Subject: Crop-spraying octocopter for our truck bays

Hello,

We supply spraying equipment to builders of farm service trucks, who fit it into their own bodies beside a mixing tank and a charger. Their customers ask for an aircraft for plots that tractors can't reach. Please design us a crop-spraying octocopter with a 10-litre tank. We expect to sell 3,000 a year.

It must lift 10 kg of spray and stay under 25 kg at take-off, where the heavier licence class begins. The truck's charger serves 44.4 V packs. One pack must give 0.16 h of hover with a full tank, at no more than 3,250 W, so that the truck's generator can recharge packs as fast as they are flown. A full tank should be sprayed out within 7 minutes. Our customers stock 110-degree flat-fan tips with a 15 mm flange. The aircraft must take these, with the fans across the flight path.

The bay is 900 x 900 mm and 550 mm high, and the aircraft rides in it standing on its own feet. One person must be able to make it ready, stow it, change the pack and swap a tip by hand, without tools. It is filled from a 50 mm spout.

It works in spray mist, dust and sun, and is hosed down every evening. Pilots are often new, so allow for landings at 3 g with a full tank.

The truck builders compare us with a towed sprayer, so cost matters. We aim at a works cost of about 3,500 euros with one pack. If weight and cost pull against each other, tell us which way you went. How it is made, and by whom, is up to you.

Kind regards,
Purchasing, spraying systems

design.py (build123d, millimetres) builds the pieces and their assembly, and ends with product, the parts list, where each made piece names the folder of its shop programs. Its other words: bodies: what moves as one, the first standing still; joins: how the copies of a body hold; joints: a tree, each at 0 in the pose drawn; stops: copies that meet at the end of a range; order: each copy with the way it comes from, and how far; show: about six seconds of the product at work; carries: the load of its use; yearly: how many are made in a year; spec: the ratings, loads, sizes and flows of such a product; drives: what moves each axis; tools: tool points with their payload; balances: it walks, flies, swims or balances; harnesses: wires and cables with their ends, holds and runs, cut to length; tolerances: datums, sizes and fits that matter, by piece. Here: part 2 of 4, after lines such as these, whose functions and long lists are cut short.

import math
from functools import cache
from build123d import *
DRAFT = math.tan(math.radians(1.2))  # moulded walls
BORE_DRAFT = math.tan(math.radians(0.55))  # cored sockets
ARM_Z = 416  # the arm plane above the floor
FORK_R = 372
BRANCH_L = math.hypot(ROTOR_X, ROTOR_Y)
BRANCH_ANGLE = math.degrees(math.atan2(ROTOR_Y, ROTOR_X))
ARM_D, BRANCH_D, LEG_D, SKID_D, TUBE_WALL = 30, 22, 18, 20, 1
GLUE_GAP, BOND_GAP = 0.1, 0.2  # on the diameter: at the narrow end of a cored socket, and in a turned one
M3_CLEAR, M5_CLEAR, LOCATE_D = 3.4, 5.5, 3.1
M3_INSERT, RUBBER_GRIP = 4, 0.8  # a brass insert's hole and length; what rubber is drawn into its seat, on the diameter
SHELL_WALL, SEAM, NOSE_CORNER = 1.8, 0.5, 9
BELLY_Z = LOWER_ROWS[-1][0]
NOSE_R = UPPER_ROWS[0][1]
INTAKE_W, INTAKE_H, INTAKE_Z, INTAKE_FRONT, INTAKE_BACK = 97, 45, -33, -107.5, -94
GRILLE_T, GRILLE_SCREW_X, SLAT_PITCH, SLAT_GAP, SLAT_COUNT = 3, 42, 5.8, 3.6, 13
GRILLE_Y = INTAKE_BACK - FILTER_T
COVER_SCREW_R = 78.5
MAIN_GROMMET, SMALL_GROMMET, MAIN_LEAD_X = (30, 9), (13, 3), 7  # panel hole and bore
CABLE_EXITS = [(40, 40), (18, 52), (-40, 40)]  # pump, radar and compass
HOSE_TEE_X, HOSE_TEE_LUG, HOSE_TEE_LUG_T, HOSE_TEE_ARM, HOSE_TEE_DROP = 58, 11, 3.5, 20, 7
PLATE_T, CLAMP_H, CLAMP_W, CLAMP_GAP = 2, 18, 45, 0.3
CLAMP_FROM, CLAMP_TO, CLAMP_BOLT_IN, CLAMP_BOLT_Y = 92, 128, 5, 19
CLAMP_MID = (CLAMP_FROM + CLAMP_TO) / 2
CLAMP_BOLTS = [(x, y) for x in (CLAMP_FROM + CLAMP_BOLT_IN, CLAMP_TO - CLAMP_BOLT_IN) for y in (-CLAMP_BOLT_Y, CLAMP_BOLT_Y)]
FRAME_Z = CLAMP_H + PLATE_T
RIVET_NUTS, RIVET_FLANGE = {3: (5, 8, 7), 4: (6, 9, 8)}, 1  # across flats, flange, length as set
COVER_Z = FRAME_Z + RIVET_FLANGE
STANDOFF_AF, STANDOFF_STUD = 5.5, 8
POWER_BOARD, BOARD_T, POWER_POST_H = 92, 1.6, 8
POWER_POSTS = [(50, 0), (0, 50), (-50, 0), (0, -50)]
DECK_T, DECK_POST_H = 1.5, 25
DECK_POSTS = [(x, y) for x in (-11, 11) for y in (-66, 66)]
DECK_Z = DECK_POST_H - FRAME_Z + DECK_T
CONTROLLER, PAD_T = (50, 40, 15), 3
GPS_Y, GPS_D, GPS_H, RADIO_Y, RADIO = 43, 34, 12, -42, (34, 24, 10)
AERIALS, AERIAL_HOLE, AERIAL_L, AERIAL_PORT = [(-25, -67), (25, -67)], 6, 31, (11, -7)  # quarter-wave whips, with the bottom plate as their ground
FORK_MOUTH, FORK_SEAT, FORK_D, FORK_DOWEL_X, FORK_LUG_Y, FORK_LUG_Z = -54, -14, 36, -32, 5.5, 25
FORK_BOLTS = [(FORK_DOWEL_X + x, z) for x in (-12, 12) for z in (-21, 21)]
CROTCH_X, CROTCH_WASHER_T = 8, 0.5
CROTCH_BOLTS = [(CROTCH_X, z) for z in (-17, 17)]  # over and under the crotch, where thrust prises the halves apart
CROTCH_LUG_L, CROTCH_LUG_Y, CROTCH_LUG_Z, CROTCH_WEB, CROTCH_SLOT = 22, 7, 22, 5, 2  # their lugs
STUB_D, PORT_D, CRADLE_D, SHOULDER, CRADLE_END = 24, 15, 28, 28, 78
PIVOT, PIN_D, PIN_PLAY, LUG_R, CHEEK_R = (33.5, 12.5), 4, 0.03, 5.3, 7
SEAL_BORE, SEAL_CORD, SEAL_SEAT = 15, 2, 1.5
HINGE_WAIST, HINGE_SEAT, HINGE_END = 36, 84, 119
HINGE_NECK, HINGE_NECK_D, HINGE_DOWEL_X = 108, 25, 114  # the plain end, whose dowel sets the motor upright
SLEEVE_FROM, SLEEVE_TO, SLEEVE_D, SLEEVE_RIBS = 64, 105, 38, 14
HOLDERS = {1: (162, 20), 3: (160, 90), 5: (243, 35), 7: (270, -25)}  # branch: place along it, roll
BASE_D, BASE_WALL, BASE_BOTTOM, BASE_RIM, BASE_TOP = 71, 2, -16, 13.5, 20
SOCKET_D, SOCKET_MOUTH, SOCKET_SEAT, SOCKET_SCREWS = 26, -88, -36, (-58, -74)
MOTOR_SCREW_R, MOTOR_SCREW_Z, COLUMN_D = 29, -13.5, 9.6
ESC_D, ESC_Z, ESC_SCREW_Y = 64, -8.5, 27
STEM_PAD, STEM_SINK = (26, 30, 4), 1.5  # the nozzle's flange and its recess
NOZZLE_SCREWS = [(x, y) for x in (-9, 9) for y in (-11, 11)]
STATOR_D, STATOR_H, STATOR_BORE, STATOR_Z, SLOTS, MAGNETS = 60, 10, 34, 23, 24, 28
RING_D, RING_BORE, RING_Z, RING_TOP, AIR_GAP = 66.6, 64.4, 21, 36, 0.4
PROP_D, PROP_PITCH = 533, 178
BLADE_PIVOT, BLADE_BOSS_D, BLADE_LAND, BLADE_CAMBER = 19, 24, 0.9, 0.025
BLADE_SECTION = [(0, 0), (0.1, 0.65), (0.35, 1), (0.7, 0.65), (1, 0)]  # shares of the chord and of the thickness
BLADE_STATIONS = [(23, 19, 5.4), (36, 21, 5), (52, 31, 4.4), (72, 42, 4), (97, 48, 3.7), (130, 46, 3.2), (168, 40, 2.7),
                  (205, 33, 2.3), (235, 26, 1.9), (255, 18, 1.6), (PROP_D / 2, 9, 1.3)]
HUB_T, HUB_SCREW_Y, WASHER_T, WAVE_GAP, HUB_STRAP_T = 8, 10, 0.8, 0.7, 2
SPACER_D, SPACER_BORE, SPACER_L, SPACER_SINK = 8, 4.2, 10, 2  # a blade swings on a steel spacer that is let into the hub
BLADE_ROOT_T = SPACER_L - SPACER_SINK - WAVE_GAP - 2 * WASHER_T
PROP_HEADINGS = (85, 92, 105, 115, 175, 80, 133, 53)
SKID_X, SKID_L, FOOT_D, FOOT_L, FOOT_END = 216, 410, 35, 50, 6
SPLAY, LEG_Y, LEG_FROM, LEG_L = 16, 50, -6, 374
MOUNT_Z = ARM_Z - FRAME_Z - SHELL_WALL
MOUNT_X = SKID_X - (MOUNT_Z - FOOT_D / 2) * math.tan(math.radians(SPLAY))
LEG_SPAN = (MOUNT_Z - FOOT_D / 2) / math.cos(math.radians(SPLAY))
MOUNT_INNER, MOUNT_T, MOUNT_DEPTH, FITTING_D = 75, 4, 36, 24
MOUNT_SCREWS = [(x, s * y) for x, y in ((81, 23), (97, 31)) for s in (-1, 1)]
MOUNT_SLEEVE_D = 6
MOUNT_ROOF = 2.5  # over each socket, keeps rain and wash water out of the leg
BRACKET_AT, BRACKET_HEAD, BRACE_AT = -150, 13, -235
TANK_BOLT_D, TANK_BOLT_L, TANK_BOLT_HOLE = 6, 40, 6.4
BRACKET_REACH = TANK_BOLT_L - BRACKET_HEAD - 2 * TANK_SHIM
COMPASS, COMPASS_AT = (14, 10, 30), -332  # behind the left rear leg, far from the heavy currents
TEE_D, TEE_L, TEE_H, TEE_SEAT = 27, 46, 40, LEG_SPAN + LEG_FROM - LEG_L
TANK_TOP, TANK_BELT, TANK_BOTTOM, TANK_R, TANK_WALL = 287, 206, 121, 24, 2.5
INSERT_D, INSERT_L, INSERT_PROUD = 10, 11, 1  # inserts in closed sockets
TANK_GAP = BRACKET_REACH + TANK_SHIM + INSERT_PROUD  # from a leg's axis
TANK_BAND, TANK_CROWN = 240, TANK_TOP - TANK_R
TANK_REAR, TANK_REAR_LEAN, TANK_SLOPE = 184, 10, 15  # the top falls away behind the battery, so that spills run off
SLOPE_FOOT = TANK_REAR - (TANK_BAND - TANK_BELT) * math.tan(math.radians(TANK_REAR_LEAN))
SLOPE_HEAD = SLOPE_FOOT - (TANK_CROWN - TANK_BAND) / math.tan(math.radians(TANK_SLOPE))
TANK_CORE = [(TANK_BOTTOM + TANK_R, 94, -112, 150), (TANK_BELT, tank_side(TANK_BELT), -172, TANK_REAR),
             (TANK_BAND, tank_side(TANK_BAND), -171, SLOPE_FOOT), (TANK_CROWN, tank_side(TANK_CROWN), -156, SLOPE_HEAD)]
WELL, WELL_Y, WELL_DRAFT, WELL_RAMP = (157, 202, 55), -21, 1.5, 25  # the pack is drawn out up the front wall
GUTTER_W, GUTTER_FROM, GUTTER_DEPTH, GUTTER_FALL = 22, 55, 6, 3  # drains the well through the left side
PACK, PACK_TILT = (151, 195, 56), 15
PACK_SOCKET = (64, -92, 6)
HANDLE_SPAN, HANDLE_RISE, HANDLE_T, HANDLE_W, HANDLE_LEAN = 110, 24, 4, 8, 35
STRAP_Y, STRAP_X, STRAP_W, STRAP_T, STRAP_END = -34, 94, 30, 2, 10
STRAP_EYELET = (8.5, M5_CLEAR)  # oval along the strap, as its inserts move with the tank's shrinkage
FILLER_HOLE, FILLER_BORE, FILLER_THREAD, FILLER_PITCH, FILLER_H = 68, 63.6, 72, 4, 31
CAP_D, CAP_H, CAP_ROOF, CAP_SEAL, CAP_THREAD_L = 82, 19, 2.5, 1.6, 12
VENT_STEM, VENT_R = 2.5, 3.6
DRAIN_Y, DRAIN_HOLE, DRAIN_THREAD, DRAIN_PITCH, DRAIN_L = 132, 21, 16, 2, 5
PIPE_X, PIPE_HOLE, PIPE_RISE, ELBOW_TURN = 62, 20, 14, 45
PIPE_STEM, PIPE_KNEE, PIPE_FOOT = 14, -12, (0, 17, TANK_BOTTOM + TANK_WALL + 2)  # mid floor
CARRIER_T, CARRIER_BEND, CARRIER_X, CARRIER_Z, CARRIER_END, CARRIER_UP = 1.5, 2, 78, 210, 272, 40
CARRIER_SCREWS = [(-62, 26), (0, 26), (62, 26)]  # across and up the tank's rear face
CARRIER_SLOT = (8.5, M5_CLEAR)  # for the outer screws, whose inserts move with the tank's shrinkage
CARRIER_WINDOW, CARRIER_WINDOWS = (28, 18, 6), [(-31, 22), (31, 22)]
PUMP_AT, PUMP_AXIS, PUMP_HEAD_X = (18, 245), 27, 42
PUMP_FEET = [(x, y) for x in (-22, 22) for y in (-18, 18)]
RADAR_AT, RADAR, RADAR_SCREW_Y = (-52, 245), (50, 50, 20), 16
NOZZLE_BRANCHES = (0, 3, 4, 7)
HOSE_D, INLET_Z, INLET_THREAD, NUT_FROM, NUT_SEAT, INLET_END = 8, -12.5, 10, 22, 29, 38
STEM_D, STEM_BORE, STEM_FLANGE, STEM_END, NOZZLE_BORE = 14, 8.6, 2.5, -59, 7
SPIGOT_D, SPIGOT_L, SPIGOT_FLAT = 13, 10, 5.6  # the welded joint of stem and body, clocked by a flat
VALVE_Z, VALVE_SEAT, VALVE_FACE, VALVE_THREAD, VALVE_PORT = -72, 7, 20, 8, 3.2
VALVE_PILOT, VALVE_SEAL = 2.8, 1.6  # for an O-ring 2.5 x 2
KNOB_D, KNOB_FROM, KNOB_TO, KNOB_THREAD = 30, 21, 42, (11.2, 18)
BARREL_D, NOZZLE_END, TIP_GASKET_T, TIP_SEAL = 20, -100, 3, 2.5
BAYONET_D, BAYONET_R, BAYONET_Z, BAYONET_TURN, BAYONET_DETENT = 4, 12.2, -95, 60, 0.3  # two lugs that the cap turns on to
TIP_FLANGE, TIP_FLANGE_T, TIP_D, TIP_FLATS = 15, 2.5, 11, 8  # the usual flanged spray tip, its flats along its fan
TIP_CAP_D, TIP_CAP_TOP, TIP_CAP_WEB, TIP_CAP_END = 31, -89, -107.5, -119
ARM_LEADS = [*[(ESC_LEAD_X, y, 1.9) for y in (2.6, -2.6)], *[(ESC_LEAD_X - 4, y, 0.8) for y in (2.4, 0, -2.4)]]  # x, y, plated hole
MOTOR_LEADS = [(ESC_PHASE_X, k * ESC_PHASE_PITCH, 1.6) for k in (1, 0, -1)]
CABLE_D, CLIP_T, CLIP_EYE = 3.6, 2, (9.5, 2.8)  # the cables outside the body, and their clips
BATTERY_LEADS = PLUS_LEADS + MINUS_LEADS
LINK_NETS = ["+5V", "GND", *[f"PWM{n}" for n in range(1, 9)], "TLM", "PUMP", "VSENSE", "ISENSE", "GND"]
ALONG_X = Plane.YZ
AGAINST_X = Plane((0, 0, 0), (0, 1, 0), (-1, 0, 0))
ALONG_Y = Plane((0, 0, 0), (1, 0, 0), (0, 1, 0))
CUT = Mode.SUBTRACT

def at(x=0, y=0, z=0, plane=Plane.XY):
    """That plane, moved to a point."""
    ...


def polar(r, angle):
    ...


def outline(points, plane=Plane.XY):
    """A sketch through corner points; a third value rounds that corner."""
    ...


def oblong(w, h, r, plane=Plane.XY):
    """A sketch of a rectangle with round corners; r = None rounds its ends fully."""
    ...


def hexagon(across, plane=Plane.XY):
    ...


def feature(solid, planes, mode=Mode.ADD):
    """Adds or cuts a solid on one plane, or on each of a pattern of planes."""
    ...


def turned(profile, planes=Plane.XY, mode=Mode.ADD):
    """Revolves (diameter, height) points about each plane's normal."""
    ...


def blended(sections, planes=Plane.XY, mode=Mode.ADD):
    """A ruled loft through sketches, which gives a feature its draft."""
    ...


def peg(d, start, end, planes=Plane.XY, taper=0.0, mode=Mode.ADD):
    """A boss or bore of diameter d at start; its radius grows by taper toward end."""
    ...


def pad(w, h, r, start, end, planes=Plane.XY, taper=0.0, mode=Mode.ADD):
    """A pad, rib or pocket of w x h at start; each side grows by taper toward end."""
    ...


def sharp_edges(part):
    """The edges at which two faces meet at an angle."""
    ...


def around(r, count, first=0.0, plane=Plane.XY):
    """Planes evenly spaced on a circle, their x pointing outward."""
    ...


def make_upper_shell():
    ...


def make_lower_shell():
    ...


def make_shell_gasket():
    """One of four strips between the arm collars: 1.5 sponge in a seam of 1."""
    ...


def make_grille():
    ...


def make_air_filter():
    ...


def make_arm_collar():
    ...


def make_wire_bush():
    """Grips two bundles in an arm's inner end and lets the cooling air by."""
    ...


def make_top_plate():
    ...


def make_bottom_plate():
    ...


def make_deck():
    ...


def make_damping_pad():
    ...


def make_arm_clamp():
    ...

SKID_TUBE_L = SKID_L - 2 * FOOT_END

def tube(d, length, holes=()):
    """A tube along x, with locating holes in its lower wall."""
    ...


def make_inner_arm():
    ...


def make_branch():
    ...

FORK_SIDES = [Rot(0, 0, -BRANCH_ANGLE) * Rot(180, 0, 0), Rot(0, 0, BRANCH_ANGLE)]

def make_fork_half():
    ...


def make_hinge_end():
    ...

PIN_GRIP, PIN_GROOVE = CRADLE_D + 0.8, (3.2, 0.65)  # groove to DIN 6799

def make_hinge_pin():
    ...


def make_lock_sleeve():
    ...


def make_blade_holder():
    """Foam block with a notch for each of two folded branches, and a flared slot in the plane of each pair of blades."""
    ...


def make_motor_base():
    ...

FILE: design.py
def make_hub_strap():
    """Screwed tight on the two spacers, so that it shares the blades' pull of 1 kN with the hub."""
    with BuildPart() as strap:
        pad(2 * BLADE_PIVOT + 14, 14, None, 0, HUB_STRAP_T)
        with PolarLocations(BLADE_PIVOT, 2):
            Hole(SPACER_BORE / 2)
    return strap.part


def blade_slope(r):
    """Rise of the chord toward the leading edge: constant pitch, fading out at the root."""
    t = min(1, max(0, (r - BLADE_STATIONS[0][0]) / 50))
    return PROP_PITCH / (2 * math.pi * r) * t * t * (3 - 2 * t)


def blade_fade(r):
    return min(1, (r - BLADE_STATIONS[0][0]) / 70)


def camber_line(r, chord, s):
    """Across and up, at that share of the chord from the leading edge."""
    across = chord * (0.42 - s)
    return across, across * blade_slope(r) + 4 * s * (1 - s) * chord * BLADE_CAMBER * blade_fade(r)


def blade(hand):
    """A blade along x from its pivot; hand = 1 turns anticlockwise seen from above."""
    with BuildPart() as part:
        for r, chord, thick in BLADE_STATIONS:
            above = 0.5 + 0.4 * blade_fade(r)
            line = [(*camber_line(r, chord, s), f) for s, f in BLADE_SECTION]
            upper, lower = ([(hand * y, z + side * (BLADE_LAND / 2 + (thick - BLADE_LAND) * share * f)) for y, z, f in line]
                            for side, share in ((1, above), (-1, 1 - above)))
            with BuildSketch(ALONG_X.offset(r - BLADE_PIVOT)):
                with BuildLine():
                    Spline(upper)
                    Line(upper[-1], lower[-1])
                    Spline(lower[::-1])
                    Line(lower[0], upper[0])
                make_face()
        loft()
        turned([(0, -BLADE_ROOT_T / 2), (BLADE_BOSS_D - 0.2, -BLADE_ROOT_T / 2), (BLADE_BOSS_D, 0), (BLADE_BOSS_D - 0.2, BLADE_ROOT_T / 2), (0, BLADE_ROOT_T / 2)],
               Plane.XY.rotated((0, 0, 180)))
        split(bisect_by=ALONG_X.offset(0.1 - BLADE_BOSS_D / 2))  # a flat for the gate
        Hole((SPACER_D + 0.2) / 2)
    return part.part


def make_blade_ccw():
    return blade(1)


def make_blade_cw():
    return blade(-1)


# ---------------------------------------------------------------- landing gear

MOUNT_FACE = Plane(Rot(0, SPLAY, 0) * Pos(-MOUNT_X, 0, 0))  # the body's underside, seen from a leg's frame


def leg_mount_moulding():
    flange = lambda z, less: outline([(MOUNT_INNER + less, -30 + less, 4), (101 + less, -63.5 + less, 8), (MOUNT_X + 13.5 - less, -63.5 + less, 11),
                                      (MOUNT_X + 13.5 - less, -38 - less, 8), (MOUNT_X + 4 - less, -28 - less, 8), (MOUNT_X + 4 - less, 28 + less, 8),
                                      (MOUNT_X + 13.5 - less, 38 + less, 8), (MOUNT_X + 13.5 - less, 63.5 - less, 11), (101 + less, 63.5 - less, 8),
                                      (MOUNT_INNER + less, 30 - less, 4)], Plane(Pos(0, 0, z) * MOUNT_FACE.location))
    with BuildPart() as sockets:
        for y in (-LEG_Y, LEG_Y):
            turned([(0, -MOUNT_DEPTH), (LEG_D + 1.6, -MOUNT_DEPTH), (LEG_D + 0.85, 0.5 - MOUNT_DEPTH),
                    (LEG_D + GLUE_GAP, LEG_FROM), (LEG_D - 2, LEG_FROM), (LEG_D - 2.4, 6), (0, 6)], at(y=y))
        split(bisect_by=MOUNT_FACE.offset(-MOUNT_ROOF), keep=Keep.BOTTOM)
    with BuildPart() as mount:
        for y in (-LEG_Y, LEG_Y):
            peg(FITTING_D - 0.8, -MOUNT_DEPTH, 6, at(y=y), DRAFT * 0.7)
        pad(2.6, 2 * LEG_Y, 0, -20, 3, taper=DRAFT * 0.7)
        for y in (-11, 11):
            loft([outline([(x, y - w), (0, y - w), (0, y + w), (x, y + w)], at(z=z)) for z, x, w in ((-19, -2, 1), (8, -31, 1.4))], ruled=True)
        blended([outline([(x, -w), (0, -w), (0, w), (x, w)], at(z=z)) for z, x, w in ((-20, -11, 1.1), (8, -33, 1.5))],
                [Pos(0, s * LEG_Y) * Rot(0, 0, 33 * s) for s in (-1, 1)])  # from each socket to its screws
        split(bisect_by=MOUNT_FACE.offset(-1), keep=Keep.BOTTOM)
        loft([flange(0, 0), flange(-MOUNT_T / math.cos(math.radians(SPLAY)), 0.12)], ruled=True)
        add(sockets.part, mode=CUT)
    return mount.part


def make_leg_mount():
    with BuildPart() as mount:
        add(leg_mount_moulding())
        for x, y in MOUNT_SCREWS:
            peg(MOUNT_SLEEVE_D, 1, -MOUNT_T - 1, Plane(MOUNT_FACE.location * Pos(x, y)), mode=CUT)
    return mount.part


def make_leg():
    with BuildPart() as leg:
        add(tube(LEG_D, LEG_L))
        with Locations((LEG_FROM - BRACKET_AT, 0)):
            Hole(TANK_BOLT_HOLE / 2)
    return leg.part


def make_skid():
    return tube(SKID_D, SKID_TUBE_L)


def waisted_bore(d, half, plane=Plane.XY):
    """A bonded seat for a tube that passes through, cored from both ends."""
    mouth = d + GLUE_GAP + 2 * BORE_DRAFT * half
    turned([(0, -half), (mouth + 0.8, -half), (mouth, 0.4 - half), (d + GLUE_GAP, 0), (mouth, half - 0.4), (mouth + 0.8, half), (0, half)], plane, CUT)


def leg_collar(half, plane=Plane.XY):
    turned([(0, -half), (FITTING_D - 0.6, -half), (FITTING_D, 0), (FITTING_D - 0.6, half), (0, half)], plane.rotated((0, 0, 45)))


def make_tank_bracket():
    with BuildPart() as bracket:
        leg_collar(11)
        turned([(0, BRACKET_HEAD), (12, BRACKET_HEAD), (12, 5 - BRACKET_REACH), (18, 2 - BRACKET_REACH), (18, -BRACKET_REACH), (0, -BRACKET_REACH)], ALONG_X)
        waisted_bore(LEG_D, 11)
        peg(TANK_BOLT_HOLE, 0, BRACKET_HEAD, ALONG_X, BORE_DRAFT, CUT)
        peg(TANK_BOLT_HOLE, 0, -BRACKET_REACH, ALONG_X, BORE_DRAFT, CUT)
    return bracket.part


def make_leg_brace():
    with BuildPart() as brace:
        for end in (-7, 7):
            pad(4, 2 * LEG_Y, 0, 0, end, taper=-DRAFT)
        for y in (-LEG_Y, LEG_Y):
            leg_collar(13, at(y=y))
            waisted_bore(LEG_D, 13, at(y=y))
    return brace.part


def make_skid_tee():
    with BuildPart() as tee:
        turned([(0, -TEE_L / 2), (TEE_D - 2, -TEE_L / 2), (TEE_D, 3 - TEE_L / 2), (TEE_D, TEE_L / 2 - 3), (TEE_D - 2, TEE_L / 2), (0, TEE_L / 2)], ALONG_Y)
        turned([(0, 0), (FITTING_D + 0.6, 0), (FITTING_D, TEE_H - 1), (FITTING_D - 1.4, TEE_H), (0, TEE_H)])
        extrude(outline([(3.5 - TEE_L / 2, 8), (TEE_L / 2 - 3.5, 8), (TEE_L / 2 - 3.5, 13), (10, TEE_H - 3), (-10, TEE_H - 3), (3.5 - TEE_L / 2, 13)], ALONG_X), 1.4, both=True)
        waisted_bore(SKID_D, TEE_L / 2, ALONG_Y)
        turned([(0, TEE_SEAT), (LEG_D + GLUE_GAP, TEE_SEAT), (LEG_D + GLUE_GAP + 2 * BORE_DRAFT * (TEE_H - TEE_SEAT), TEE_H - 0.5), (LEG_D + 1.5, TEE_H), (0, TEE_H)], mode=CUT)
    return tee.part


def make_foot():
    with BuildPart() as foot:
        turned([(4, 0), (FOOT_D, 0, 8), (FOOT_D, FOOT_L, 4), (SKID_D + 1, FOOT_L), (SKID_D - RUBBER_GRIP, FOOT_L - 1), (SKID_D - RUBBER_GRIP, FOOT_END), (4, FOOT_END)])
    return foot.part


# ---------------------------------------------------------------- tank

LEG_FRAMES = [Rot(0, 0, a) * Pos(MOUNT_X, 0, MOUNT_Z) * Rot(0, -SPLAY, 0) for a in (0, 180)]
REAR_FACE = Pos(0, TANK_REAR, TANK_BELT) * Rot(0, 0, 180) * Rot(90 - TANK_REAR_LEAN, 0, 0) * Pos(0, 0, TANK_R)
FILLER = Pos(0, (SLOPE_HEAD + SLOPE_FOOT) / 2, (TANK_CROWN + TANK_BAND) / 2) * Rot(-TANK_SLOPE, 0, 0) * Pos(0, 0, TANK_R)
PIPE = FILLER * Pos(PIPE_X, 0)
DRAIN = Pos(0, DRAIN_Y, TANK_BOTTOM) * Rot(180, 0, 0)
TANK_OPENINGS = [(FILLER, FILLER_HOLE), (PIPE, PIPE_HOLE), (DRAIN, DRAIN_HOLE)]
TANK_INSERTS = [*[side * Pos(-TANK_GAP, y, BRACKET_AT) * Rot(0, 90, 0) for side in LEG_FRAMES for y in (-LEG_Y, LEG_Y)],
                *[REAR_FACE * Pos(x, y) for x, y in CARRIER_SCREWS],
                *[Pos(x, STRAP_Y, TANK_TOP) for x in (-STRAP_X, STRAP_X)]]
INSERT_PROFILE = [(INSERT_D, INSERT_PROUD), (INSERT_D, 0.8 - INSERT_L), (INSERT_D - 1.6, -INSERT_L), (0, -INSERT_L)]


def battery_well(wall):
    """The pack's pocket, and the gutter across its floor."""
    w, length, depth = WELL
    floor, r, lean = TANK_TOP - depth, 4, math.tan(math.radians(WELL_DRAFT))
    ramp, fall = (math.tan(math.radians(angle)) for angle in (WELL_RAMP, GUTTER_FALL))
    pocket = [(s * (w / 2 - r + h * lean), WELL_Y + y, floor + r + h) for h in (0, 2 * depth) for s in (-1, 1)
              for y in (r - length / 2 - h * ramp, length / 2 - r + h * lean)]
    gutter = [(x, s * (GUTTER_W / 2 - r + (z - floor) * lean), z) for x in (GUTTER_FROM, -w) for s in (-1, 1)
              for z in (floor + r - GUTTER_DEPTH - (GUTTER_FROM - x) * fall, TANK_TOP + depth)]
    for corners in (pocket, gutter):
        with BuildPart(mode=Mode.PRIVATE) as hollow:
            ConvexPolyhedron(corners)
            offset(amount=r + wall)
        yield hollow.part


@cache
def tank_form(wall=0.0):
    """The tank's outside or, with a wall, the room in it."""
    corners = [(x, y, z) for z, half, *ends in TANK_CORE for x in (-half, half) for y in ends]
    with BuildPart() as form:
        ConvexPolyhedron(corners)
        offset(amount=TANK_R - wall)
        add(list(battery_well(wall)), mode=CUT)
        fillet(sharp_edges(form.part), 4 - wall)
    return form.part


def tank_moulding():
    """Each insert has a closed socket, so that none pierces the wall."""
    with BuildPart() as room:
        add(tank_form(TANK_WALL))
        d, deep = INSERT_D + 2 * TANK_WALL, -INSERT_L - TANK_WALL
        turned([(0, 0), (d, 0), (d, deep, TANK_WALL), (0, deep)], TANK_INSERTS, CUT)
    with BuildPart() as tank:
        add(tank_form())
        turned([(0, INSERT_PROUD), *INSERT_PROFILE], TANK_INSERTS, CUT)
        add(room.part, mode=CUT)
    return tank.part


def make_tank():
    with BuildPart() as tank:
        add(tank_moulding())
        for place, d in TANK_OPENINGS:
            peg(d, 1, -6, place, mode=CUT)
    return tank.part


def make_filler_neck():
    with BuildPart() as neck:
        turned([(FILLER_BORE, -TANK_WALL), (FILLER_HOLE - 0.8, -TANK_WALL), (FILLER_HOLE - 0.2, 0), (FILLER_THREAD + 10, 0), (FILLER_THREAD + 10, 2.5),
                (FILLER_THREAD + 0.8, 2.5), (FILLER_THREAD + 0.4, FILLER_H - CAP_H - 0.4),
                (FILLER_THREAD, FILLER_H - CAP_H), (FILLER_THREAD, FILLER_H - FILLER_PITCH - 1), (FILLER_THREAD - 4.6, FILLER_H - 3),
                (FILLER_THREAD - 4.8, FILLER_H), (FILLER_BORE - 0.8, FILLER_H)])
    return neck.part


def make_filler_cap():
    bore, deep = FILLER_THREAD - FILLER_PITCH, CAP_H - CAP_ROOF
    with BuildPart() as cap:
        turned([(0, 0), (CAP_D - 4, 0), (CAP_D - 4.8, CAP_H, 3), (0, CAP_H)])
        pad(5, 4, 1.2, 0, CAP_H - 3.5, around(CAP_D / 2 - 2.5, 18), -DRAFT)
        turned([(0, 0), (FILLER_THREAD, 0), (FILLER_THREAD, CAP_THREAD_L), (bore, CAP_THREAD_L), (bore - 0.1, deep), (0, deep)], mode=CUT)
        peg(VENT_STEM, deep - 1, CAP_H, mode=CUT)  # for the vent valve
        peg(1.5, deep - 1, CAP_H, around(VENT_R, 2), mode=CUT)
    return cap.part


CARRIER_FACE = REAR_FACE * Pos(0, 0, INSERT_PROUD)
CARRIER_HEEL = CARRIER_FACE.position.Y - (CARRIER_Z - CARRIER_FACE.position.Z) * math.tan(math.radians(TANK_REAR_LEAN))
SHELF_HOLES = [(PUMP_AT[0] + x, PUMP_AT[1] + y) for x, y in PUMP_FEET] + [(RADAR_AT[0], RADAR_AT[1] + y) for y in (-RADAR_SCREW_Y, RADAR_SCREW_Y)]


def make_pump_carrier():
    """A shelf on the tank's rear face, with the pump on it and the radar under it."""
    lean = math.radians(TANK_REAR_LEAN)
    top = (CARRIER_HEEL - CARRIER_UP * math.sin(lean), CARRIER_Z + CARRIER_UP * math.cos(lean))
    with BuildPart() as carrier:
        extrude(outline([(CARRIER_END, CARRIER_Z), (CARRIER_END, CARRIER_Z + CARRIER_T),
                         (CARRIER_HEEL + CARRIER_T * math.tan(math.pi / 4 - lean / 2), CARRIER_Z + CARRIER_T, CARRIER_BEND),
                         (top[0] + CARRIER_T * math.cos(lean), top[1] + CARRIER_T * math.sin(lean)), top,
                         (CARRIER_HEEL, CARRIER_Z, CARRIER_BEND + CARRIER_T)], ALONG_X), CARRIER_X, both=True)
        peg(M5_CLEAR, -1, 3, Plane(CARRIER_FACE * Pos(*CARRIER_SCREWS[1])), mode=CUT)
        pad(*CARRIER_SLOT, None, -1, 3, [CARRIER_FACE * Pos(x, y) for x, y in CARRIER_SCREWS[::2]], mode=CUT)
        pad(*CARRIER_WINDOW, -1, 3, [CARRIER_FACE * Pos(x, y) for x, y in CARRIER_WINDOWS], mode=CUT)
        for x, y in SHELF_HOLES:
            peg(M3_CLEAR, -1, 3, at(x, y, CARRIER_Z), mode=CUT)
    return carrier.part


# ---------------------------------------------------------------- nozzles

INLET = at(z=INLET_Z, plane=AGAINST_X)
VALVE = at(z=VALVE_Z, plane=AGAINST_X)
NOZZLE_TOP = STEM_END + SPIGOT_L
STEM_WAY = [(0, -STEM_FLANGE), (STEM_BORE, -STEM_FLANGE), (STEM_BORE + 1.4, NOZZLE_TOP), (0, NOZZLE_TOP)]
NOZZLE_WAY = [(0, NOZZLE_TOP), (NOZZLE_BORE, NOZZLE_TOP), (NOZZLE_BORE + 1, -85), (11.6, -89), (12, NOZZLE_END), (0, NOZZLE_END)]
VALVE_BORE = [(0, 0), (VALVE_PORT - 0.2, 0), (VALVE_PORT, VALVE_SEAT), (VALVE_THREAD - 1.1, VALVE_SEAT), (VALVE_THREAD - 1, VALVE_SEAT + 3), (VALVE_THREAD, VALVE_SEAT + 3),
              (VALVE_THREAD, VALVE_FACE - 3), (VALVE_THREAD + 0.8, VALVE_FACE - 3), (VALVE_THREAD + 1.2, VALVE_FACE), (0, VALVE_FACE)]


def spigot(length):
    with BuildPart() as plug:
        peg(SPIGOT_D, STEM_END, STEM_END + length, taper=-DRAFT)
        split(bisect_by=Plane((0, SPIGOT_FLAT, STEM_END), z_dir=(0, -1, -DRAFT)))
    return plug.part


def make_nozzle_stem():
    with BuildPart() as stem:
        x, y, r = STEM_PAD[0] / 2, STEM_PAD[1] / 2, STEM_PAD[2]
        extrude(outline([(s * px, s * py, *more) for s in (1, -1) for px, py, *more in ((x - 0.2, -y, r), (x, 0), (x - 0.2, y, r))]), 5, both=True)
        extrude(outline([(-y, 0.08 - STEM_FLANGE), (0, -0.08 - STEM_FLANGE), (y, 0.08 - STEM_FLANGE), (y, STEM_SINK), (-y, STEM_SINK)], ALONG_X),
                x + 1, both=True, mode=Mode.INTERSECT)
        turned([(0, -1), (STEM_D, -1), (STEM_D, -36), (22, -37.5), (22, -39.5), (18, -40.5), (18, -47), (21, -48), (21, -55), (17, STEM_END), (0, STEM_END)])
        turned([(0, 0), (8, 0), (8, 16), (13, 17), (13, 19), (INLET_THREAD, 19.5), (INLET_THREAD, NUT_SEAT - 0.5), (INLET_THREAD - 1, NUT_SEAT), (6.2, NUT_SEAT + 0.4),
                (6.2, INLET_END - 5.4), (7, INLET_END - 5), (7, INLET_END - 3.5), (5.6, INLET_END - 1), (0, INLET_END - 1)], INLET)
        turned(STEM_WAY, mode=CUT)
        add(spigot(SPIGOT_L + 1), mode=CUT)
        peg(3, 0, INLET_END, INLET, 1.2 * BORE_DRAFT, CUT)
        peg(M3_CLEAR, 2, -5, [at(x, y) for x, y in NOZZLE_SCREWS], mode=CUT)
    return stem.part


def make_hose_nut():
    """Squeezes the hose's wall by a quarter on the bead of the stem's tail."""
    with BuildPart() as nut:
        turned([(0, NUT_FROM), (13.6, NUT_FROM), (13, INLET_END - 5), (11, INLET_END), (0, INLET_END)])
        pad(2.6, 2.4, 0.6, NUT_FROM, NUT_SEAT + 2, around(6.4, 6), -DRAFT)
        turned([(0, NUT_FROM), (INLET_THREAD, NUT_FROM), (INLET_THREAD, NUT_SEAT), (INLET_THREAD - 1, NUT_SEAT), (INLET_THREAD - 1.1, NUT_SEAT + 2),
                (HOSE_D + 0.5, INLET_END - 5), (HOSE_D + 0.3, INLET_END), (0, INLET_END)], mode=CUT)
    return nut.part

def make_nozzle_body():
    with BuildPart() as body:
        turned([(0, STEM_END), (15, STEM_END), (15, -84), (BARREL_D, TIP_CAP_TOP + 1), (BARREL_D, NOZZLE_END + 1.5), (BARREL_D - 2.6, NOZZLE_END), (0, NOZZLE_END)])
        add(spigot(SPIGOT_L))
        peg(BAYONET_D, -BAYONET_R, BAYONET_R, at(z=BAYONET_Z, plane=ALONG_Y))
        peg(14, 0, VALVE_FACE, VALVE)
        turned(NOZZLE_WAY, mode=CUT)
        turned(VALVE_BORE, VALVE, CUT)
        peg(1.6, 0, 9, at(-VALVE_SEAT - 2, 0, VALVE_Z, ALONG_Y), DRAFT, CUT)  # trapped air leaves here
    return body.part


def make_bleed_knob():
    """The O-ring on its nose shuts the port in the nozzle body; its ribs stop on the body at a squeeze of a fifth."""
    with BuildPart() as knob:
        turned([(0, KNOB_FROM), (KNOB_D - 3, KNOB_FROM), (KNOB_D - 3.8, KNOB_TO - 7, 6), (15, KNOB_TO), (0, KNOB_TO)])
        pad(3.2, 4, 1, KNOB_FROM, KNOB_TO - 9, around(KNOB_D / 2 - 1.6, 8), -DRAFT)
        turned([(0, KNOB_FROM), (KNOB_D - 7, KNOB_FROM), (KNOB_D - 7.8, KNOB_TO - 8), (14, KNOB_TO - 2), (0, KNOB_TO - 2)], mode=CUT)
        turned([(0, VALVE_SEAT - 1), (VALVE_PILOT - 0.6, VALVE_SEAT - 1), (VALVE_PILOT, VALVE_SEAT), (VALVE_PILOT, VALVE_SEAT + VALVE_SEAL),
                (6, VALVE_SEAT + VALVE_SEAL), (6.2, VALVE_SEAT + 3.4),
                (VALVE_THREAD, KNOB_THREAD[0]), (VALVE_THREAD, KNOB_THREAD[1]), (VALVE_THREAD + 0.2, KNOB_THREAD[1] + 1.5), (VALVE_THREAD + 0.8, KNOB_TO - 1), (0, KNOB_TO - 1)])
        pad(13.4, 2, 0, VALVE_FACE, KNOB_TO - 1, [Rot(0, 0, 0), Rot(0, 0, 90)], BORE_DRAFT)
        peg(3.4, VALVE_SEAT + 6, KNOB_TO, taper=0.7 * DRAFT, mode=CUT)
    return knob.part


def bayonet_window():
    """A lug's way through the cap's wall: a ramp, a detent and the seat at its end."""
    half, top = math.radians(BAYONET_TURN / 2), BAYONET_Z + BAYONET_D / 2
    stop, seat, sill = BAYONET_R * math.sin(half) + BAYONET_D / 2 * math.cos(half), BARREL_D / 2 * math.sin(half), top - BAYONET_D - 2 * BAYONET_DETENT
    corners = [(-stop, sill), (stop, sill), (stop, top), (seat - 0.4, top), (seat - 1, top - BAYONET_DETENT), (-3, top + 0.8), (-stop, top + 0.8)]
    with BuildPart() as window:
        extrude(outline(corners, Plane.XZ.offset(-6)), -BARREL_D, taper=-0.6)
    return window.part


def cap_bore(mode):
    """Seats for barrel, gasket and tip, the tip's slot, and the grooves by which the lugs enter."""
    seat, gasket = NOZZLE_END - TIP_SEAL - TIP_FLANGE_T, NOZZLE_END - TIP_SEAL - 0.4
    turned([(0, TIP_CAP_TOP), (BARREL_D + 0.5, TIP_CAP_TOP), (BARREL_D + 0.2, NOZZLE_END), (18.5, NOZZLE_END), (18.4, gasket),
            (TIP_FLANGE + 0.4, gasket), (TIP_FLANGE + 0.3, seat), (0, seat)], mode=mode)
    pad(TIP_D + 0.8, TIP_FLATS + 0.15, 2, TIP_CAP_WEB, seat, Rot(0, 0, -BAYONET_TURN / 2), BORE_DRAFT, mode)
    pad(BAYONET_D + 0.6, 2 * BAYONET_R + 0.5, 0.3, BAYONET_Z, TIP_CAP_TOP, Rot(0, 0, BAYONET_TURN / 2), DRAFT, mode)


def make_nozzle_cap():
    """A bayonet cap: its slot keys the tip, and its stop sets the fan across the flight path."""
    with BuildPart() as cap:
        turned([(0, TIP_CAP_TOP), (TIP_CAP_D - 2, TIP_CAP_TOP), (26.5, -104, 10), (20, -110), (18, TIP_CAP_END, 1.5), (14, TIP_CAP_END), (13.6, TIP_CAP_WEB), (0, TIP_CAP_WEB)])
        blended([oblong(2 * r - 20, w, 0.8, at(10, 0, z)) for z, r, w in ((TIP_CAP_TOP, TIP_CAP_D / 2, 3.4), (-99, 15, 3), (-108, 11.6, 2.4))], around(0, 8))
        cap_bore(CUT)
        feature(bayonet_window(), around(0, 2), CUT)
    return cap.part


# ---------------------------------------------------------------- boards

def make_speed_controller():
    with BuildPart() as board:
        with BuildSketch() as sketch:
            Circle(ESC_D / 2)
            with PolarLocations(MOTOR_SCREW_R + 4, 4, 45):
                SlotOverall(COLUMN_D + 9.2, COLUMN_D + 1.2, mode=CUT)
            with PolarLocations(ESC_SCREW_Y, 2, 90):
                Circle(1.2, mode=CUT)
        extrude(amount=BOARD_T)
        for x, y, d in ARM_LEADS + MOTOR_LEADS:
            peg(d, 0, BOARD_T, at(x, y), mode=CUT)
    return board.part


def make_power_board():
    """Its edges face the four arms."""
    with BuildPart() as board:
        pad(POWER_BOARD, POWER_BOARD, 14, 0, BOARD_T)
        with PolarLocations(POWER_POSTS[0][0], 4, 45):
            Hole(1.6)
        for x, y, d in BATTERY_LEADS:
            peg(d, 0, BOARD_T, at(x, y), mode=CUT)
    return board.part


# ---------------------------------------------------------------- bought parts

def hex_socket(across, top, depth):
    extrude(hexagon(across, at(z=top)), -depth, mode=CUT)


def shank(d, length, top=0.0):
    return [(d, top), (d, 0.12 * d - length), (0.76 * d, -length), (0, -length)]


def cap_screw(d, length):
    head, key = {3: (5.5, 2.5), 5: (8.5, 4)}[d]  # ISO 4762
    with BuildPart() as screw:
        turned([(0, d), (head - 0.5, d), (head, d - 0.3), (head, 0), *shank(d, length)])
        hex_socket(key, d, 0.55 * d)
    return screw.part


def button_screw(d, length):
    key = {3: 2, 4: 2.5, 5: 3}[d]  # ISO 7380
    with BuildPart() as screw:
        turned([(0, 0.55 * d), (0.9 * d, 0.55 * d), (1.73 * d, 0.22 * d), (1.9 * d, 0.08 * d), (1.9 * d, 0), *shank(d, length)])
        hex_socket(key, 0.55 * d, 0.35 * d)
    return screw.part


def tapping_screw(d, length):
    with BuildPart() as screw:
        turned([(0, 0.83 * d), (1.25 * d, 0.83 * d), (1.9 * d, 0.48 * d), (1.9 * d, 0), (d, 0), (d, 0.8 * d - length), (0.2 * d, -length), (0, -length)])
        pad(d, 0.25 * d, 0, d, 0.35 * d, [Rot(0, 0, 0), Rot(0, 0, 90)], mode=CUT)
    return screw.part


def shoulder_screw(d, grip, thread_d, thread_l, head, high):
    with BuildPart() as screw:  # shoulder f9
        turned([(0, high), (head - 0.6, high), (head, high - 0.3), (head, 0), (d - 0.02, 0), (d - 0.02, -grip), *shank(thread_d, grip + thread_l, -grip)])
        hex_socket(3, high, 2)
    return screw.part


def round_part(profile):
    with BuildPart() as part:
        turned(profile)
    return part.part


def ring(bore, d, high):
    return round_part([(bore, 0), (d, 0), (d, high), (bore, high)])


def dowel():
    return round_part([(0, 0), (2.4, 0), (3, 0.3), (3, 3.7), (2.4, 4), (0, 4)])


def brass_insert():
    return round_part([(3, -M3_INSERT), (M3_INSERT, -M3_INSERT), (M3_INSERT, 0), (3, 0)])


def lock_nut():
    with BuildPart() as nut:  # ISO 10511 M3
        extrude(hexagon(5.5), 2.4)
        peg(5.2, 2.4, 4, taper=-0.25)
        Hole(3 / 2)
    return nut.part


def rivet_nut(d):
    across, flange, length = RIVET_NUTS[d]
    with BuildPart() as nut:
        extrude(hexagon(across), length)
        peg(flange, 0, -RIVET_FLANGE)
        Hole(d / 2)
    return nut.part


def standoff(length):
    with BuildPart() as post:
        extrude(hexagon(STANDOFF_AF), length)
        turned([(0, 0), *shank(3, STANDOFF_STUD)])
        peg(3, length, length - 5, mode=CUT)
    return post.part


def mount_sleeve():
    """Takes the screw's force past the nylon and the shell, on to the rivet nut."""
    head, high = RIVET_NUTS[4][1], SHELL_WALL - RIVET_FLANGE
    return round_part([(4.3, -MOUNT_T), (MOUNT_SLEEVE_D, -MOUNT_T), (MOUNT_SLEEVE_D, 0), (head, 0), (head, high), (4.3, high)])


def e_clip(groove, d, thick):
    with BuildPart() as clip:  # DIN 6799
        add(ring(groove, d, thick))
        pad(d, 0.8 * groove, 0, -1, 2, at(d / 2), mode=CUT)
    return clip.part


def o_ring(bore, cord):
    with BuildPart() as seal:
        Torus((bore + cord) / 2, cord / 2)
    return seal.part


def grommet(hole, bore, panel=SHELL_WALL):
    return round_part([(bore, -1.5, 0.8), (hole + 3, -1.5, 0.8), (hole + 3, 0), (hole, 0), (hole, panel), (hole + 3, panel),
                       (hole + 3, panel + 1.5, 0.8), (bore, panel + 1.5, 0.8)])


def twin_grommet(hole, bore):
    with BuildPart() as twin:
        add(grommet(hole + RUBBER_GRIP, 1))
        peg(4, -1.5, SHELL_WALL + 1.5)
        peg(bore, -2, 4, around(MAIN_LEAD_X, 2), mode=CUT)
    return twin.part


def vent_valve():
    """Lets air into the tank and no liquid out; its rim is drawn into the cap that it presses on."""
    return round_part([(0, -1.6), (4, -1.6), (12, -0.4), (12, 0.15), (11, 0.15), (4, -0.6), (VENT_STEM + 0.3, -0.6), (VENT_STEM + 0.3, CAP_ROOF),
                       (3.6, CAP_ROOF), (1.6, CAP_ROOF + 1.5), (0, CAP_ROOF + 1.5)])


def battery_strap():
    with BuildPart() as strap:
        pad(2 * (STRAP_X + STRAP_END), STRAP_W, 8, 0, STRAP_T)
        pad(48, STRAP_W + 4, 5, 0.5, 8, at(-40))  # the buckle
        pad(*STRAP_EYELET, None, 0, STRAP_T, around(STRAP_X, 2), mode=CUT)
    return strap.part


def cable_clip():
    with BuildPart() as clip:
        pad(10, 15, 0, 0, CLIP_T, at(y=2))
        peg(2 * CLIP_EYE[1] - 0.2, -5, 5, at(0, *CLIP_EYE, ALONG_X))
        peg(CABLE_D - 0.1, -5, 5, at(0, *CLIP_EYE, ALONG_X), mode=CUT)
        Hole(5.2 / 2)
    return clip.part


def tank_insert():
    return round_part([(5, INSERT_PROUD), *INSERT_PROFILE, (0, 1.5 - INSERT_L), (5, 1.5 - INSERT_L)])


def drain_boss():
    return round_part([(DRAIN_THREAD, -TANK_WALL), (DRAIN_HOLE - 0.2, -TANK_WALL), (DRAIN_HOLE - 0.2, 0), (32, 0), (32, 2), (24, 2.5), (24, DRAIN_L), (DRAIN_THREAD, DRAIN_L)])


def drain_plug():
    with BuildPart() as plug:
        turned([(0, -TANK_WALL), (DRAIN_THREAD, -TANK_WALL), (DRAIN_THREAD, DRAIN_L), (26, DRAIN_L), (26, DRAIN_L + 5, 1), (0, DRAIN_L + 5)])
        peg(4, DRAIN_L, DRAIN_L + 5, around(14, 10), mode=CUT)
    return plug.part


def stator():
    top = STATOR_Z + STATOR_H
    with BuildPart() as core:
        with BuildSketch(at(z=STATOR_Z)):
            Circle(STATOR_D / 2)
            Circle(STATOR_D / 2 - 1.2, mode=CUT)
            with PolarLocations(STATOR_D / 2, SLOTS, 180 / SLOTS):
                Rectangle(4, 1.8, mode=CUT)
            Circle(STATOR_BORE / 2 + 3.4)
            Circle(STATOR_BORE / 2, mode=CUT)
        extrude(amount=STATOR_H)
        pad(9.4, 4.6, 0, STATOR_Z - 3, top + 3, around(24.5, SLOTS))  # a coil on each tooth
    return core.part


def magnet_ring():
    inside = STATOR_D / 2 + AIR_GAP
    with BuildPart() as rotor:
        turned([(RING_BORE, RING_Z), (RING_D, RING_Z), (RING_D, RING_TOP), (RING_BORE, RING_TOP)])
        pad(2.2, 5.2, 0, STATOR_Z - 1, STATOR_Z + STATOR_H + 1, around(inside + 1.1, MAGNETS))
    return rotor.part


def gh_socket(pins, plane):
    """The mouth of a JST GH socket in a unit's case."""
    pad(1.25 * pins + 1.7, 4.6, 0, 1, -3.2, plane, mode=CUT)


CONTROLLER_PORTS = {"gps": (1, 12, 4), "radar": (1, 0, 4), "radio": (1, -12, 4), "link": (-1, 0, len(LINK_NETS)), "compass": (-1, -14.5, 4)}  # side, y, pins
PORT_Z = 6


def flight_controller():
    w, d, h = CONTROLLER
    with BuildPart() as unit:
        pad(w, d, 2, 0, h)
        chamfer(unit.faces().sort_by(Axis.Z)[-1].edges(), 1.2)
        for side, y, pins in CONTROLLER_PORTS.values():
            gh_socket(pins, at(side * w / 2, y, PORT_Z, ALONG_X if side > 0 else AGAINST_X))
    return unit.part


def satellite_receiver():
    with BuildPart() as unit:
        turned([(0, 0), (GPS_D, 0), (GPS_D, GPS_H, 3), (0, GPS_H)])
        gh_socket(4, at(GPS_D / 2, 0, PORT_Z, ALONG_X))
    return unit.part


def radio():
    with BuildPart() as unit:
        pad(*RADIO[:2], 2, 0, RADIO[2])
        gh_socket(4, at(RADIO[0] / 2, 0, PORT_Z, ALONG_X))
    return unit.part


def aerial():
    foot = AERIAL_HOLE + RUBBER_GRIP / 2
    return round_part([(0, -AERIAL_L), (3, -AERIAL_L, 1), (4, -4), (foot + 1, -0.6), (foot + 1, 0), (foot, 0), (foot, PLATE_T), (9, PLATE_T), (9, PLATE_T + 2), (0, PLATE_T + 2)])


def compass():
    """Its saddle lies on a leg."""
    w, t, h = COMPASS
    with BuildPart() as unit:
        pad(w, t, 2, -h / 2, h / 2, at(y=-LEG_D / 2 - 2))
        peg(LEG_D + GLUE_GAP, -h, h, mode=CUT)
    return unit.part


def radar():
    with BuildPart() as unit:
        pad(*RADAR[:2], 6, 0, -RADAR[2])
        fillet(unit.faces().sort_by(Axis.Z)[0].edges(), 4)
        peg(3, 0, -7, around(RADAR_SCREW_Y, 2, 90), mode=CUT)
        peg(8, 0, 5, at(-RADAR[0] / 2, 0, -RADAR[2] / 2, AGAINST_X))
    return unit.part


PUMP_TAIL, PUMP_INLET_Z, PUMP_TEE_Y, PUMP_TEE_ARM = -62, PUMP_AXIS + 34, 38, 20
PUMP_ELBOW = Pos(PUMP_HEAD_X, 0, PUMP_INLET_Z) * Rot(0, 0, -ELBOW_TURN) * ALONG_X.location
PUMP_SOCKET = (-30, -2, PUMP_AXIS + 26)


def pump():
    axis = at(z=PUMP_AXIS, plane=ALONG_X)
    with BuildPart() as unit:
        turned([(0, PUMP_TAIL), (38, PUMP_TAIL, 3), (38, 8), (44, 12), (44, 28), (0, 28)], axis)
        pad(46, 46, 10, 28, 56, axis)
        pad(58, 48, 6, 5, 10)
        peg(11, 0, 5, [at(x, y) for x, y in PUMP_FEET])
        peg(3, 0, 8, [at(x, y) for x, y in PUMP_FEET], mode=CUT)
        peg(16, 56, 64, axis)  # the bypass valve
        pad(18, 16, 3, 0, 16, at(*PUMP_SOCKET, ALONG_Y))
        peg(4, 0, 12, around(3, 2, plane=at(*PUMP_SOCKET, ALONG_Y)), mode=CUT)
        tee = at(PUMP_HEAD_X, PUMP_TEE_Y, PUMP_AXIS, ALONG_X)
        for d, mode in ((14, Mode.ADD), (5, CUT)):
            peg(d, PUMP_AXIS, PUMP_INLET_Z + d / 2, at(PUMP_HEAD_X), mode=mode)
            peg(d - 1, 0, PUMP_TEE_ARM, PUMP_ELBOW, mode=mode)
            peg(d - 1, 0, PUMP_TEE_Y, at(PUMP_HEAD_X, 0, PUMP_AXIS, ALONG_Y), mode=mode)
            peg(d, -PUMP_TEE_ARM, PUMP_TEE_ARM, tee, mode=mode)
        turned([(0, PUMP_TAIL), (5.06, PUMP_TAIL), (5.06, -54), (27, -54), (27, 2), (5.06, 2), (5.06, 12), (26, 12), (26, 26), (0, 26)], axis, CUT)
        peg(30, PUMP_HEAD_X - 6, PUMP_HEAD_X + 6, axis, mode=CUT)
    return unit.part


def pump_rotor():
    with BuildPart() as rotor:
        turned([(0, PUMP_TAIL), (5, PUMP_TAIL), (5, -53.9), (10, -53.9), (10, -44), (26, -42), (26, -4), (10, -2), (10, 1.9), (5, 1.9), (5, 16), (0, 16)], at(z=PUMP_AXIS, plane=ALONG_X))
        peg(18, 15, 23, at(0, 1.5, PUMP_AXIS, ALONG_X))
    return rotor.part


PIPE_END = Plane(PIPE.inverse() * Pos(PIPE_FOOT))
PIPE_SLANT = PIPE_END.origin - Vector(0, 0, PIPE_KNEE)
PIPE_ELBOW = Pos(0, 0, PIPE_RISE) * Rot(0, 0, ELBOW_TURN) * ALONG_X.location


def suction_pipe():
    slant, length = Plane((0, 0, PIPE_KNEE), z_dir=PIPE_SLANT), PIPE_SLANT.length
    with BuildPart() as pipe:
        turned([(0, PIPE_RISE + 8), (16, PIPE_RISE + 8, 5), (16, 4), (PIPE_STEM, 4), (PIPE_STEM, -6), (PIPE_STEM + 1.6, -6), (PIPE_STEM, -8),
                (PIPE_STEM, PIPE_KNEE - 4), (0, PIPE_KNEE - 4)])
        turned([(0, 0), (8, 0), (8, length - 30), (12, length - 26), (12, length + 10), (0, length + 10)], slant)
        peg(14, 0, HOSE_TEE_ARM, PIPE_ELBOW)
        peg(6.4, PIPE_KNEE - 2, PIPE_RISE + 3, mode=CUT)
        peg(5.5, 0, length + 10, slant, mode=CUT)
        peg(5, 0, HOSE_TEE_ARM, PIPE_ELBOW, mode=CUT)
        split(bisect_by=PIPE_END)
    return pipe.part


def pipe_bush():
    bore, d = PIPE_STEM - RUBBER_GRIP / 2, PIPE_HOLE + RUBBER_GRIP
    return round_part([(bore, -6), (d - 2, -6), (d + 2, -TANK_WALL - 0.5), (d, -TANK_WALL - 0.5), (d, 0), (28, 0), (28, 4, 1), (bore, 4)])


def hose_tee():
    run, inlet = at(z=-HOSE_TEE_DROP, plane=ALONG_Y), at(z=-HOSE_TEE_DROP, plane=ALONG_X)
    with BuildPart() as tee:
        peg(13.6, -HOSE_TEE_ARM, HOSE_TEE_ARM, run)
        peg(13, 0, HOSE_TEE_ARM, inlet)
        pad(18, 10, None, 0, -HOSE_TEE_LUG_T, at(4 - HOSE_TEE_LUG))
        peg(5.5, -HOSE_TEE_ARM, HOSE_TEE_ARM, run, mode=CUT)
        peg(5, 0, HOSE_TEE_ARM, inlet, mode=CUT)
        peg(3.2, 1, -6, at(-HOSE_TEE_LUG), mode=CUT)
    return tee.part


def spray_tip():
    with BuildPart() as tip:
        turned([(6, 12), (9.5, 12), (9.5, 0), (TIP_FLANGE, 0), (TIP_FLANGE, -TIP_FLANGE_T), (TIP_D, -TIP_FLANGE_T), (TIP_D, -19, 2), (1, -19), (1, -16), (6, -13)])
        pad(4, TIP_D, 0, -TIP_FLANGE_T, -20, around(TIP_FLATS / 2 + 2, 2, 90), mode=CUT)
        extrude(outline([(0, -17.2), (0.9, -20), (-0.9, -20)], Plane.YZ), TIP_D, both=True, mode=CUT)
    return tip.part


def battery_pack():
    with BuildPart() as pack:
        pad(*PACK[:2], 8, 0, PACK[2])
        fillet(pack.faces().sort_by(Axis.Z)[0].edges(), 4)
    return pack.part


def pack_handle():
    """A loop on the pack's front edge, which leans out over the well's ramp."""
    with BuildPart() as handle:
        with BuildSketch(Plane.XZ.rotated((HANDLE_LEAN, 0, 0))):
            Ellipse(HANDLE_SPAN / 2, HANDLE_RISE)
            Ellipse(HANDLE_SPAN / 2 - 2 * HANDLE_T, HANDLE_RISE - HANDLE_T, mode=CUT)
        extrude(amount=HANDLE_W / 2, both=True)
        split(bisect_by=Plane.XY)
    return handle.part


def pack_socket():
    with BuildPart() as socket:  # of XT90 size, its mouth toward -x
        pad(23, 2 * PACK_SOCKET[2], 2, 0, 16, ALONG_X)
        peg(4.5, 0, 10, around(5.5, 2, plane=ALONG_X), mode=CUT)
    return socket.part


# ---------------------------------------------------------------- places

BODY = Pos(0, 0, ARM_Z)
FLIP = Rot(180, 0, 0)
TO_X = Rot(0, 90, 0)
ARMS = [BODY * Rot(0, 0, 45 + 90 * k) for k in range(4)]
FORKS = [arm * Pos(FORK_R, 0) for arm in ARMS]
FOLDS = [fork * side for fork in FORKS for side in FORK_SIDES]  # +y is the way that each branch folds
BRANCHES = [fork * Rot(0, 0, s * BRANCH_ANGLE) for fork in FORKS for s in (-1, 1)]
PINS = [branch * Pos(PIVOT[0], PIVOT[1] * (1 if i % 2 else -1), CRADLE_D / 2 + 0.2) for i, branch in enumerate(BRANCHES)]
BASES = [branch * Pos(BRANCH_L, 0) for branch in BRANCHES]
ROTORS = [Pos(base.position) * Rot(0, 0, heading) for base, heading in zip(BASES, PROP_HEADINGS)]
BLADES = [rotor * Rot(0, 0, a) * Pos(BLADE_PIVOT, 0) for rotor in ROTORS for a in (0, 180)]
NOZZLES = [BASES[i] * Pos(0, 0, BASE_BOTTOM) for i in NOZZLE_BRANCHES]
LEGS = [side * Pos(0, y) for side in LEG_FRAMES for y in (-LEG_Y, LEG_Y)]
SKIDS = [side * Pos(0, 0, -LEG_SPAN) for side in LEG_FRAMES]
SIDES = [BODY, BODY * Rot(0, 0, 180)]
BOTTOM = BODY * Pos(0, 0, -FRAME_Z)
POWER = BOTTOM * Pos(0, 0, POWER_POST_H) * Rot(0, 0, 45)
DECK = BODY * Pos(0, 0, DECK_Z)
BELLY = BODY * Pos(0, 0, BELLY_Z)
GRILLE = BODY * Pos(0, GRILLE_Y, INTAKE_Z) * Rot(90, 0, 0)
HOSE_TEES = [side * Pos(HOSE_TEE_X, 0, BELLY_Z) for side in SIDES]
PUMP = Pos(*PUMP_AT, CARRIER_Z + CARRIER_T)
RADAR_PLACE = Pos(*RADAR_AT, CARRIER_Z)
PACK_Z = TANK_TOP - WELL[2]
PACK_TOP = Pos(0, WELL_Y, PACK_Z + PACK[2])
COMPASS_LEG = LEGS[2]
CLIPS = [CARRIER_FACE * Pos(x, y, CARRIER_T) for x, y in CARRIER_SCREWS[::2]]
PACK_SOCKETS = [Pos(s * PACK_SOCKET[0], PACK_SOCKET[1], PACK_Z + PACK[2] + PACK_SOCKET[2]) * Rot(0, 0, 90 - 90 * s) for s in (1, -1)]


def copies(piece, places, *moves):
    """The piece at each place, once for each further move."""
    return [place * move * piece for place in places for move in moves or [Location()]]


def spots(points, z=0.0, turn=Location()):
    return [Pos(x, y, z) * turn for x, y in points]


def circle(r, count, first=0.0):
    return [polar(r, first + 360 * k / count) for k in range(count)]


if __name__ == "__main__":
    assembly = Compound(children=[
        BOTTOM * make_bottom_plate(),  # Bottom plate-1
        BODY * Pos(0, 0, CLAMP_H) * make_top_plate(),  # Top plate-1
        *copies(make_arm_clamp(), ARMS, Pos(CLAMP_MID, 0) * FLIP, Pos(CLAMP_MID, 0)),  # Arm clamp
        *copies(dowel(), ARMS, Pos(CLAMP_MID, 0, -CLAMP_H)),  # Arm dowel
        *copies(cap_screw(3, 45), ARMS, *spots(CLAMP_BOLTS, FRAME_Z)),  # Clamp bolt
        *copies(lock_nut(), ARMS, *spots(CLAMP_BOLTS, -FRAME_Z, FLIP)),  # Clamp nut
        *copies(rivet_nut(4), SIDES, *spots(MOUNT_SCREWS, -FRAME_Z)),  # Mount nut
        *copies(rivet_nut(3), ARMS, Pos(COVER_SCREW_R, 0, FRAME_Z) * FLIP),  # Cover nut
        *copies(standoff(POWER_POST_H - PLATE_T), [BOTTOM], *spots(POWER_POSTS, PLATE_T)),  # Board standoff
        *copies(standoff(DECK_POST_H - PLATE_T), [BOTTOM], *spots(DECK_POSTS, PLATE_T)),  # Deck standoff
        *copies(lock_nut(), [BOTTOM], *spots(POWER_POSTS + DECK_POSTS, 0, FLIP)),  # Standoff nut
        POWER * make_power_board(),  # Power board-1
        DECK * Pos(0, 0, -DECK_T) * make_deck(),  # Deck-1
        *copies(button_screw(3, 6), [BOTTOM], *spots(POWER_POSTS, POWER_POST_H + BOARD_T), *spots(DECK_POSTS, DECK_POST_H + DECK_T)),  # Board screw
        DECK * make_damping_pad(),  # Damping pad-1
        DECK * Pos(0, 0, PAD_T) * flight_controller(),  # Flight controller-1
        DECK * Pos(0, GPS_Y) * satellite_receiver(),  # Satellite receiver-1
        DECK * Pos(0, RADIO_Y) * radio(),  # Radio-1
        *copies(aerial(), [BOTTOM], *spots(AERIALS)),  # Aerial
        COMPASS_LEG * Pos(0, 0, COMPASS_AT) * compass(),  # Compass-1
        BODY * make_lower_shell(),  # Lower shell-1
        BODY * make_upper_shell(),  # Upper shell-1
        *copies(make_shell_gasket(), ARMS, Pos(0, 0, -SEAM) * Rot(0, 0, 45)),  # Shell gasket
        *copies(button_screw(3, 10), ARMS, Pos(COVER_SCREW_R, 0, COVER_Z + SHELL_WALL)),  # Cover screw
        *copies(make_arm_collar(), ARMS, Pos(NOSE_R, 0) * TO_X),  # Arm collar
        GRILLE * make_grille(),  # Grille-1
        GRILLE * Pos(0, 0, GRILLE_Y - INTAKE_BACK) * make_air_filter(),  # Air filter-1
        *copies(tapping_screw(2.2, 6.5), [GRILLE], *spots(circle(GRILLE_SCREW_X, 2), GRILLE_T / 2)),  # Grille screw
        BELLY * twin_grommet(*MAIN_GROMMET),  # Battery grommet-1
        *copies(grommet(*SMALL_GROMMET), [BELLY], *spots(CABLE_EXITS)),  # Cable grommet
        *copies(make_inner_arm(), ARMS, Pos(CLAMP_FROM, 0)),  # Inner arm
        *copies(make_wire_bush(), ARMS, at(CLAMP_FROM, plane=ALONG_X).location),  # Wire bush
        *copies(make_fork_half(), FOLDS),  # Fork half
        *copies(dowel(), FORKS, *[Pos(FORK_DOWEL_X, s * FORK_D / 2) * Rot(90 * s, 0, 0) for s in (-1, 1)]),  # Fork dowel
        *copies(cap_screw(3, 16), FORKS, *[Pos(x, -FORK_LUG_Y, z) * Rot(90, 0, 0) for x, z in FORK_BOLTS]),  # Fork bolt
        *copies(lock_nut(), FORKS, *[Pos(x, FORK_LUG_Y, z) * Rot(-90, 0, 0) for x, z in FORK_BOLTS]),  # Fork nut
        *copies(ring(3.2, 7, CROTCH_WASHER_T), FORKS, *[Pos(x, s * CROTCH_LUG_Y, z) * Rot(-90 * s, 0, 0) for s in (-1, 1) for x, z in CROTCH_BOLTS]),  # Crotch washer
        *copies(cap_screw(3, 20), FORKS, *[Pos(x, -CROTCH_LUG_Y - CROTCH_WASHER_T, z) * Rot(90, 0, 0) for x, z in CROTCH_BOLTS]),  # Crotch bolt
        *copies(lock_nut(), FORKS, *[Pos(x, CROTCH_LUG_Y + CROTCH_WASHER_T, z) * Rot(-90, 0, 0) for x, z in CROTCH_BOLTS]),  # Crotch nut
        *copies(o_ring(SEAL_BORE, SEAL_CORD), FOLDS, Pos(SHOULDER - SEAL_SEAT + SEAL_CORD / 2, 0) * TO_X),  # Fold seal
        *copies(make_hinge_end(), FOLDS),  # Hinge end
        *copies(dowel(), FOLDS, Pos(HINGE_DOWEL_X, 0, -HINGE_NECK_D / 2)),  # Hinge dowel
        *copies(make_hinge_pin(), PINS),  # Hinge pin
        *copies(e_clip(3.2, 7, 0.6), PINS, Pos(0, 0, -PIN_GRIP - 0.6)),  # Pin clip
        *copies(make_lock_sleeve(), BRANCHES, Pos(SLEEVE_FROM, 0) * TO_X),  # Lock sleeve
        *copies(make_branch(), BRANCHES, Pos(HINGE_SEAT, 0)),  # Branch
        *copies(make_blade_holder(), [BRANCHES[i] * Pos(x, 0) * Rot(roll, 0, 0) * TO_X * FLIP for i, (x, roll) in HOLDERS.items()]),  # Blade holder
        *copies(make_motor_base(), BASES),  # Motor base
        *copies(brass_insert(), BASES, *[Pos(x, 0, BASE_BOTTOM) * FLIP for x in SOCKET_SCREWS]),  # Base insert
        *copies(cap_screw(3, 6), BASES, *[Pos(x, 0, BASE_BOTTOM) * FLIP for x in SOCKET_SCREWS]),  # Base screw
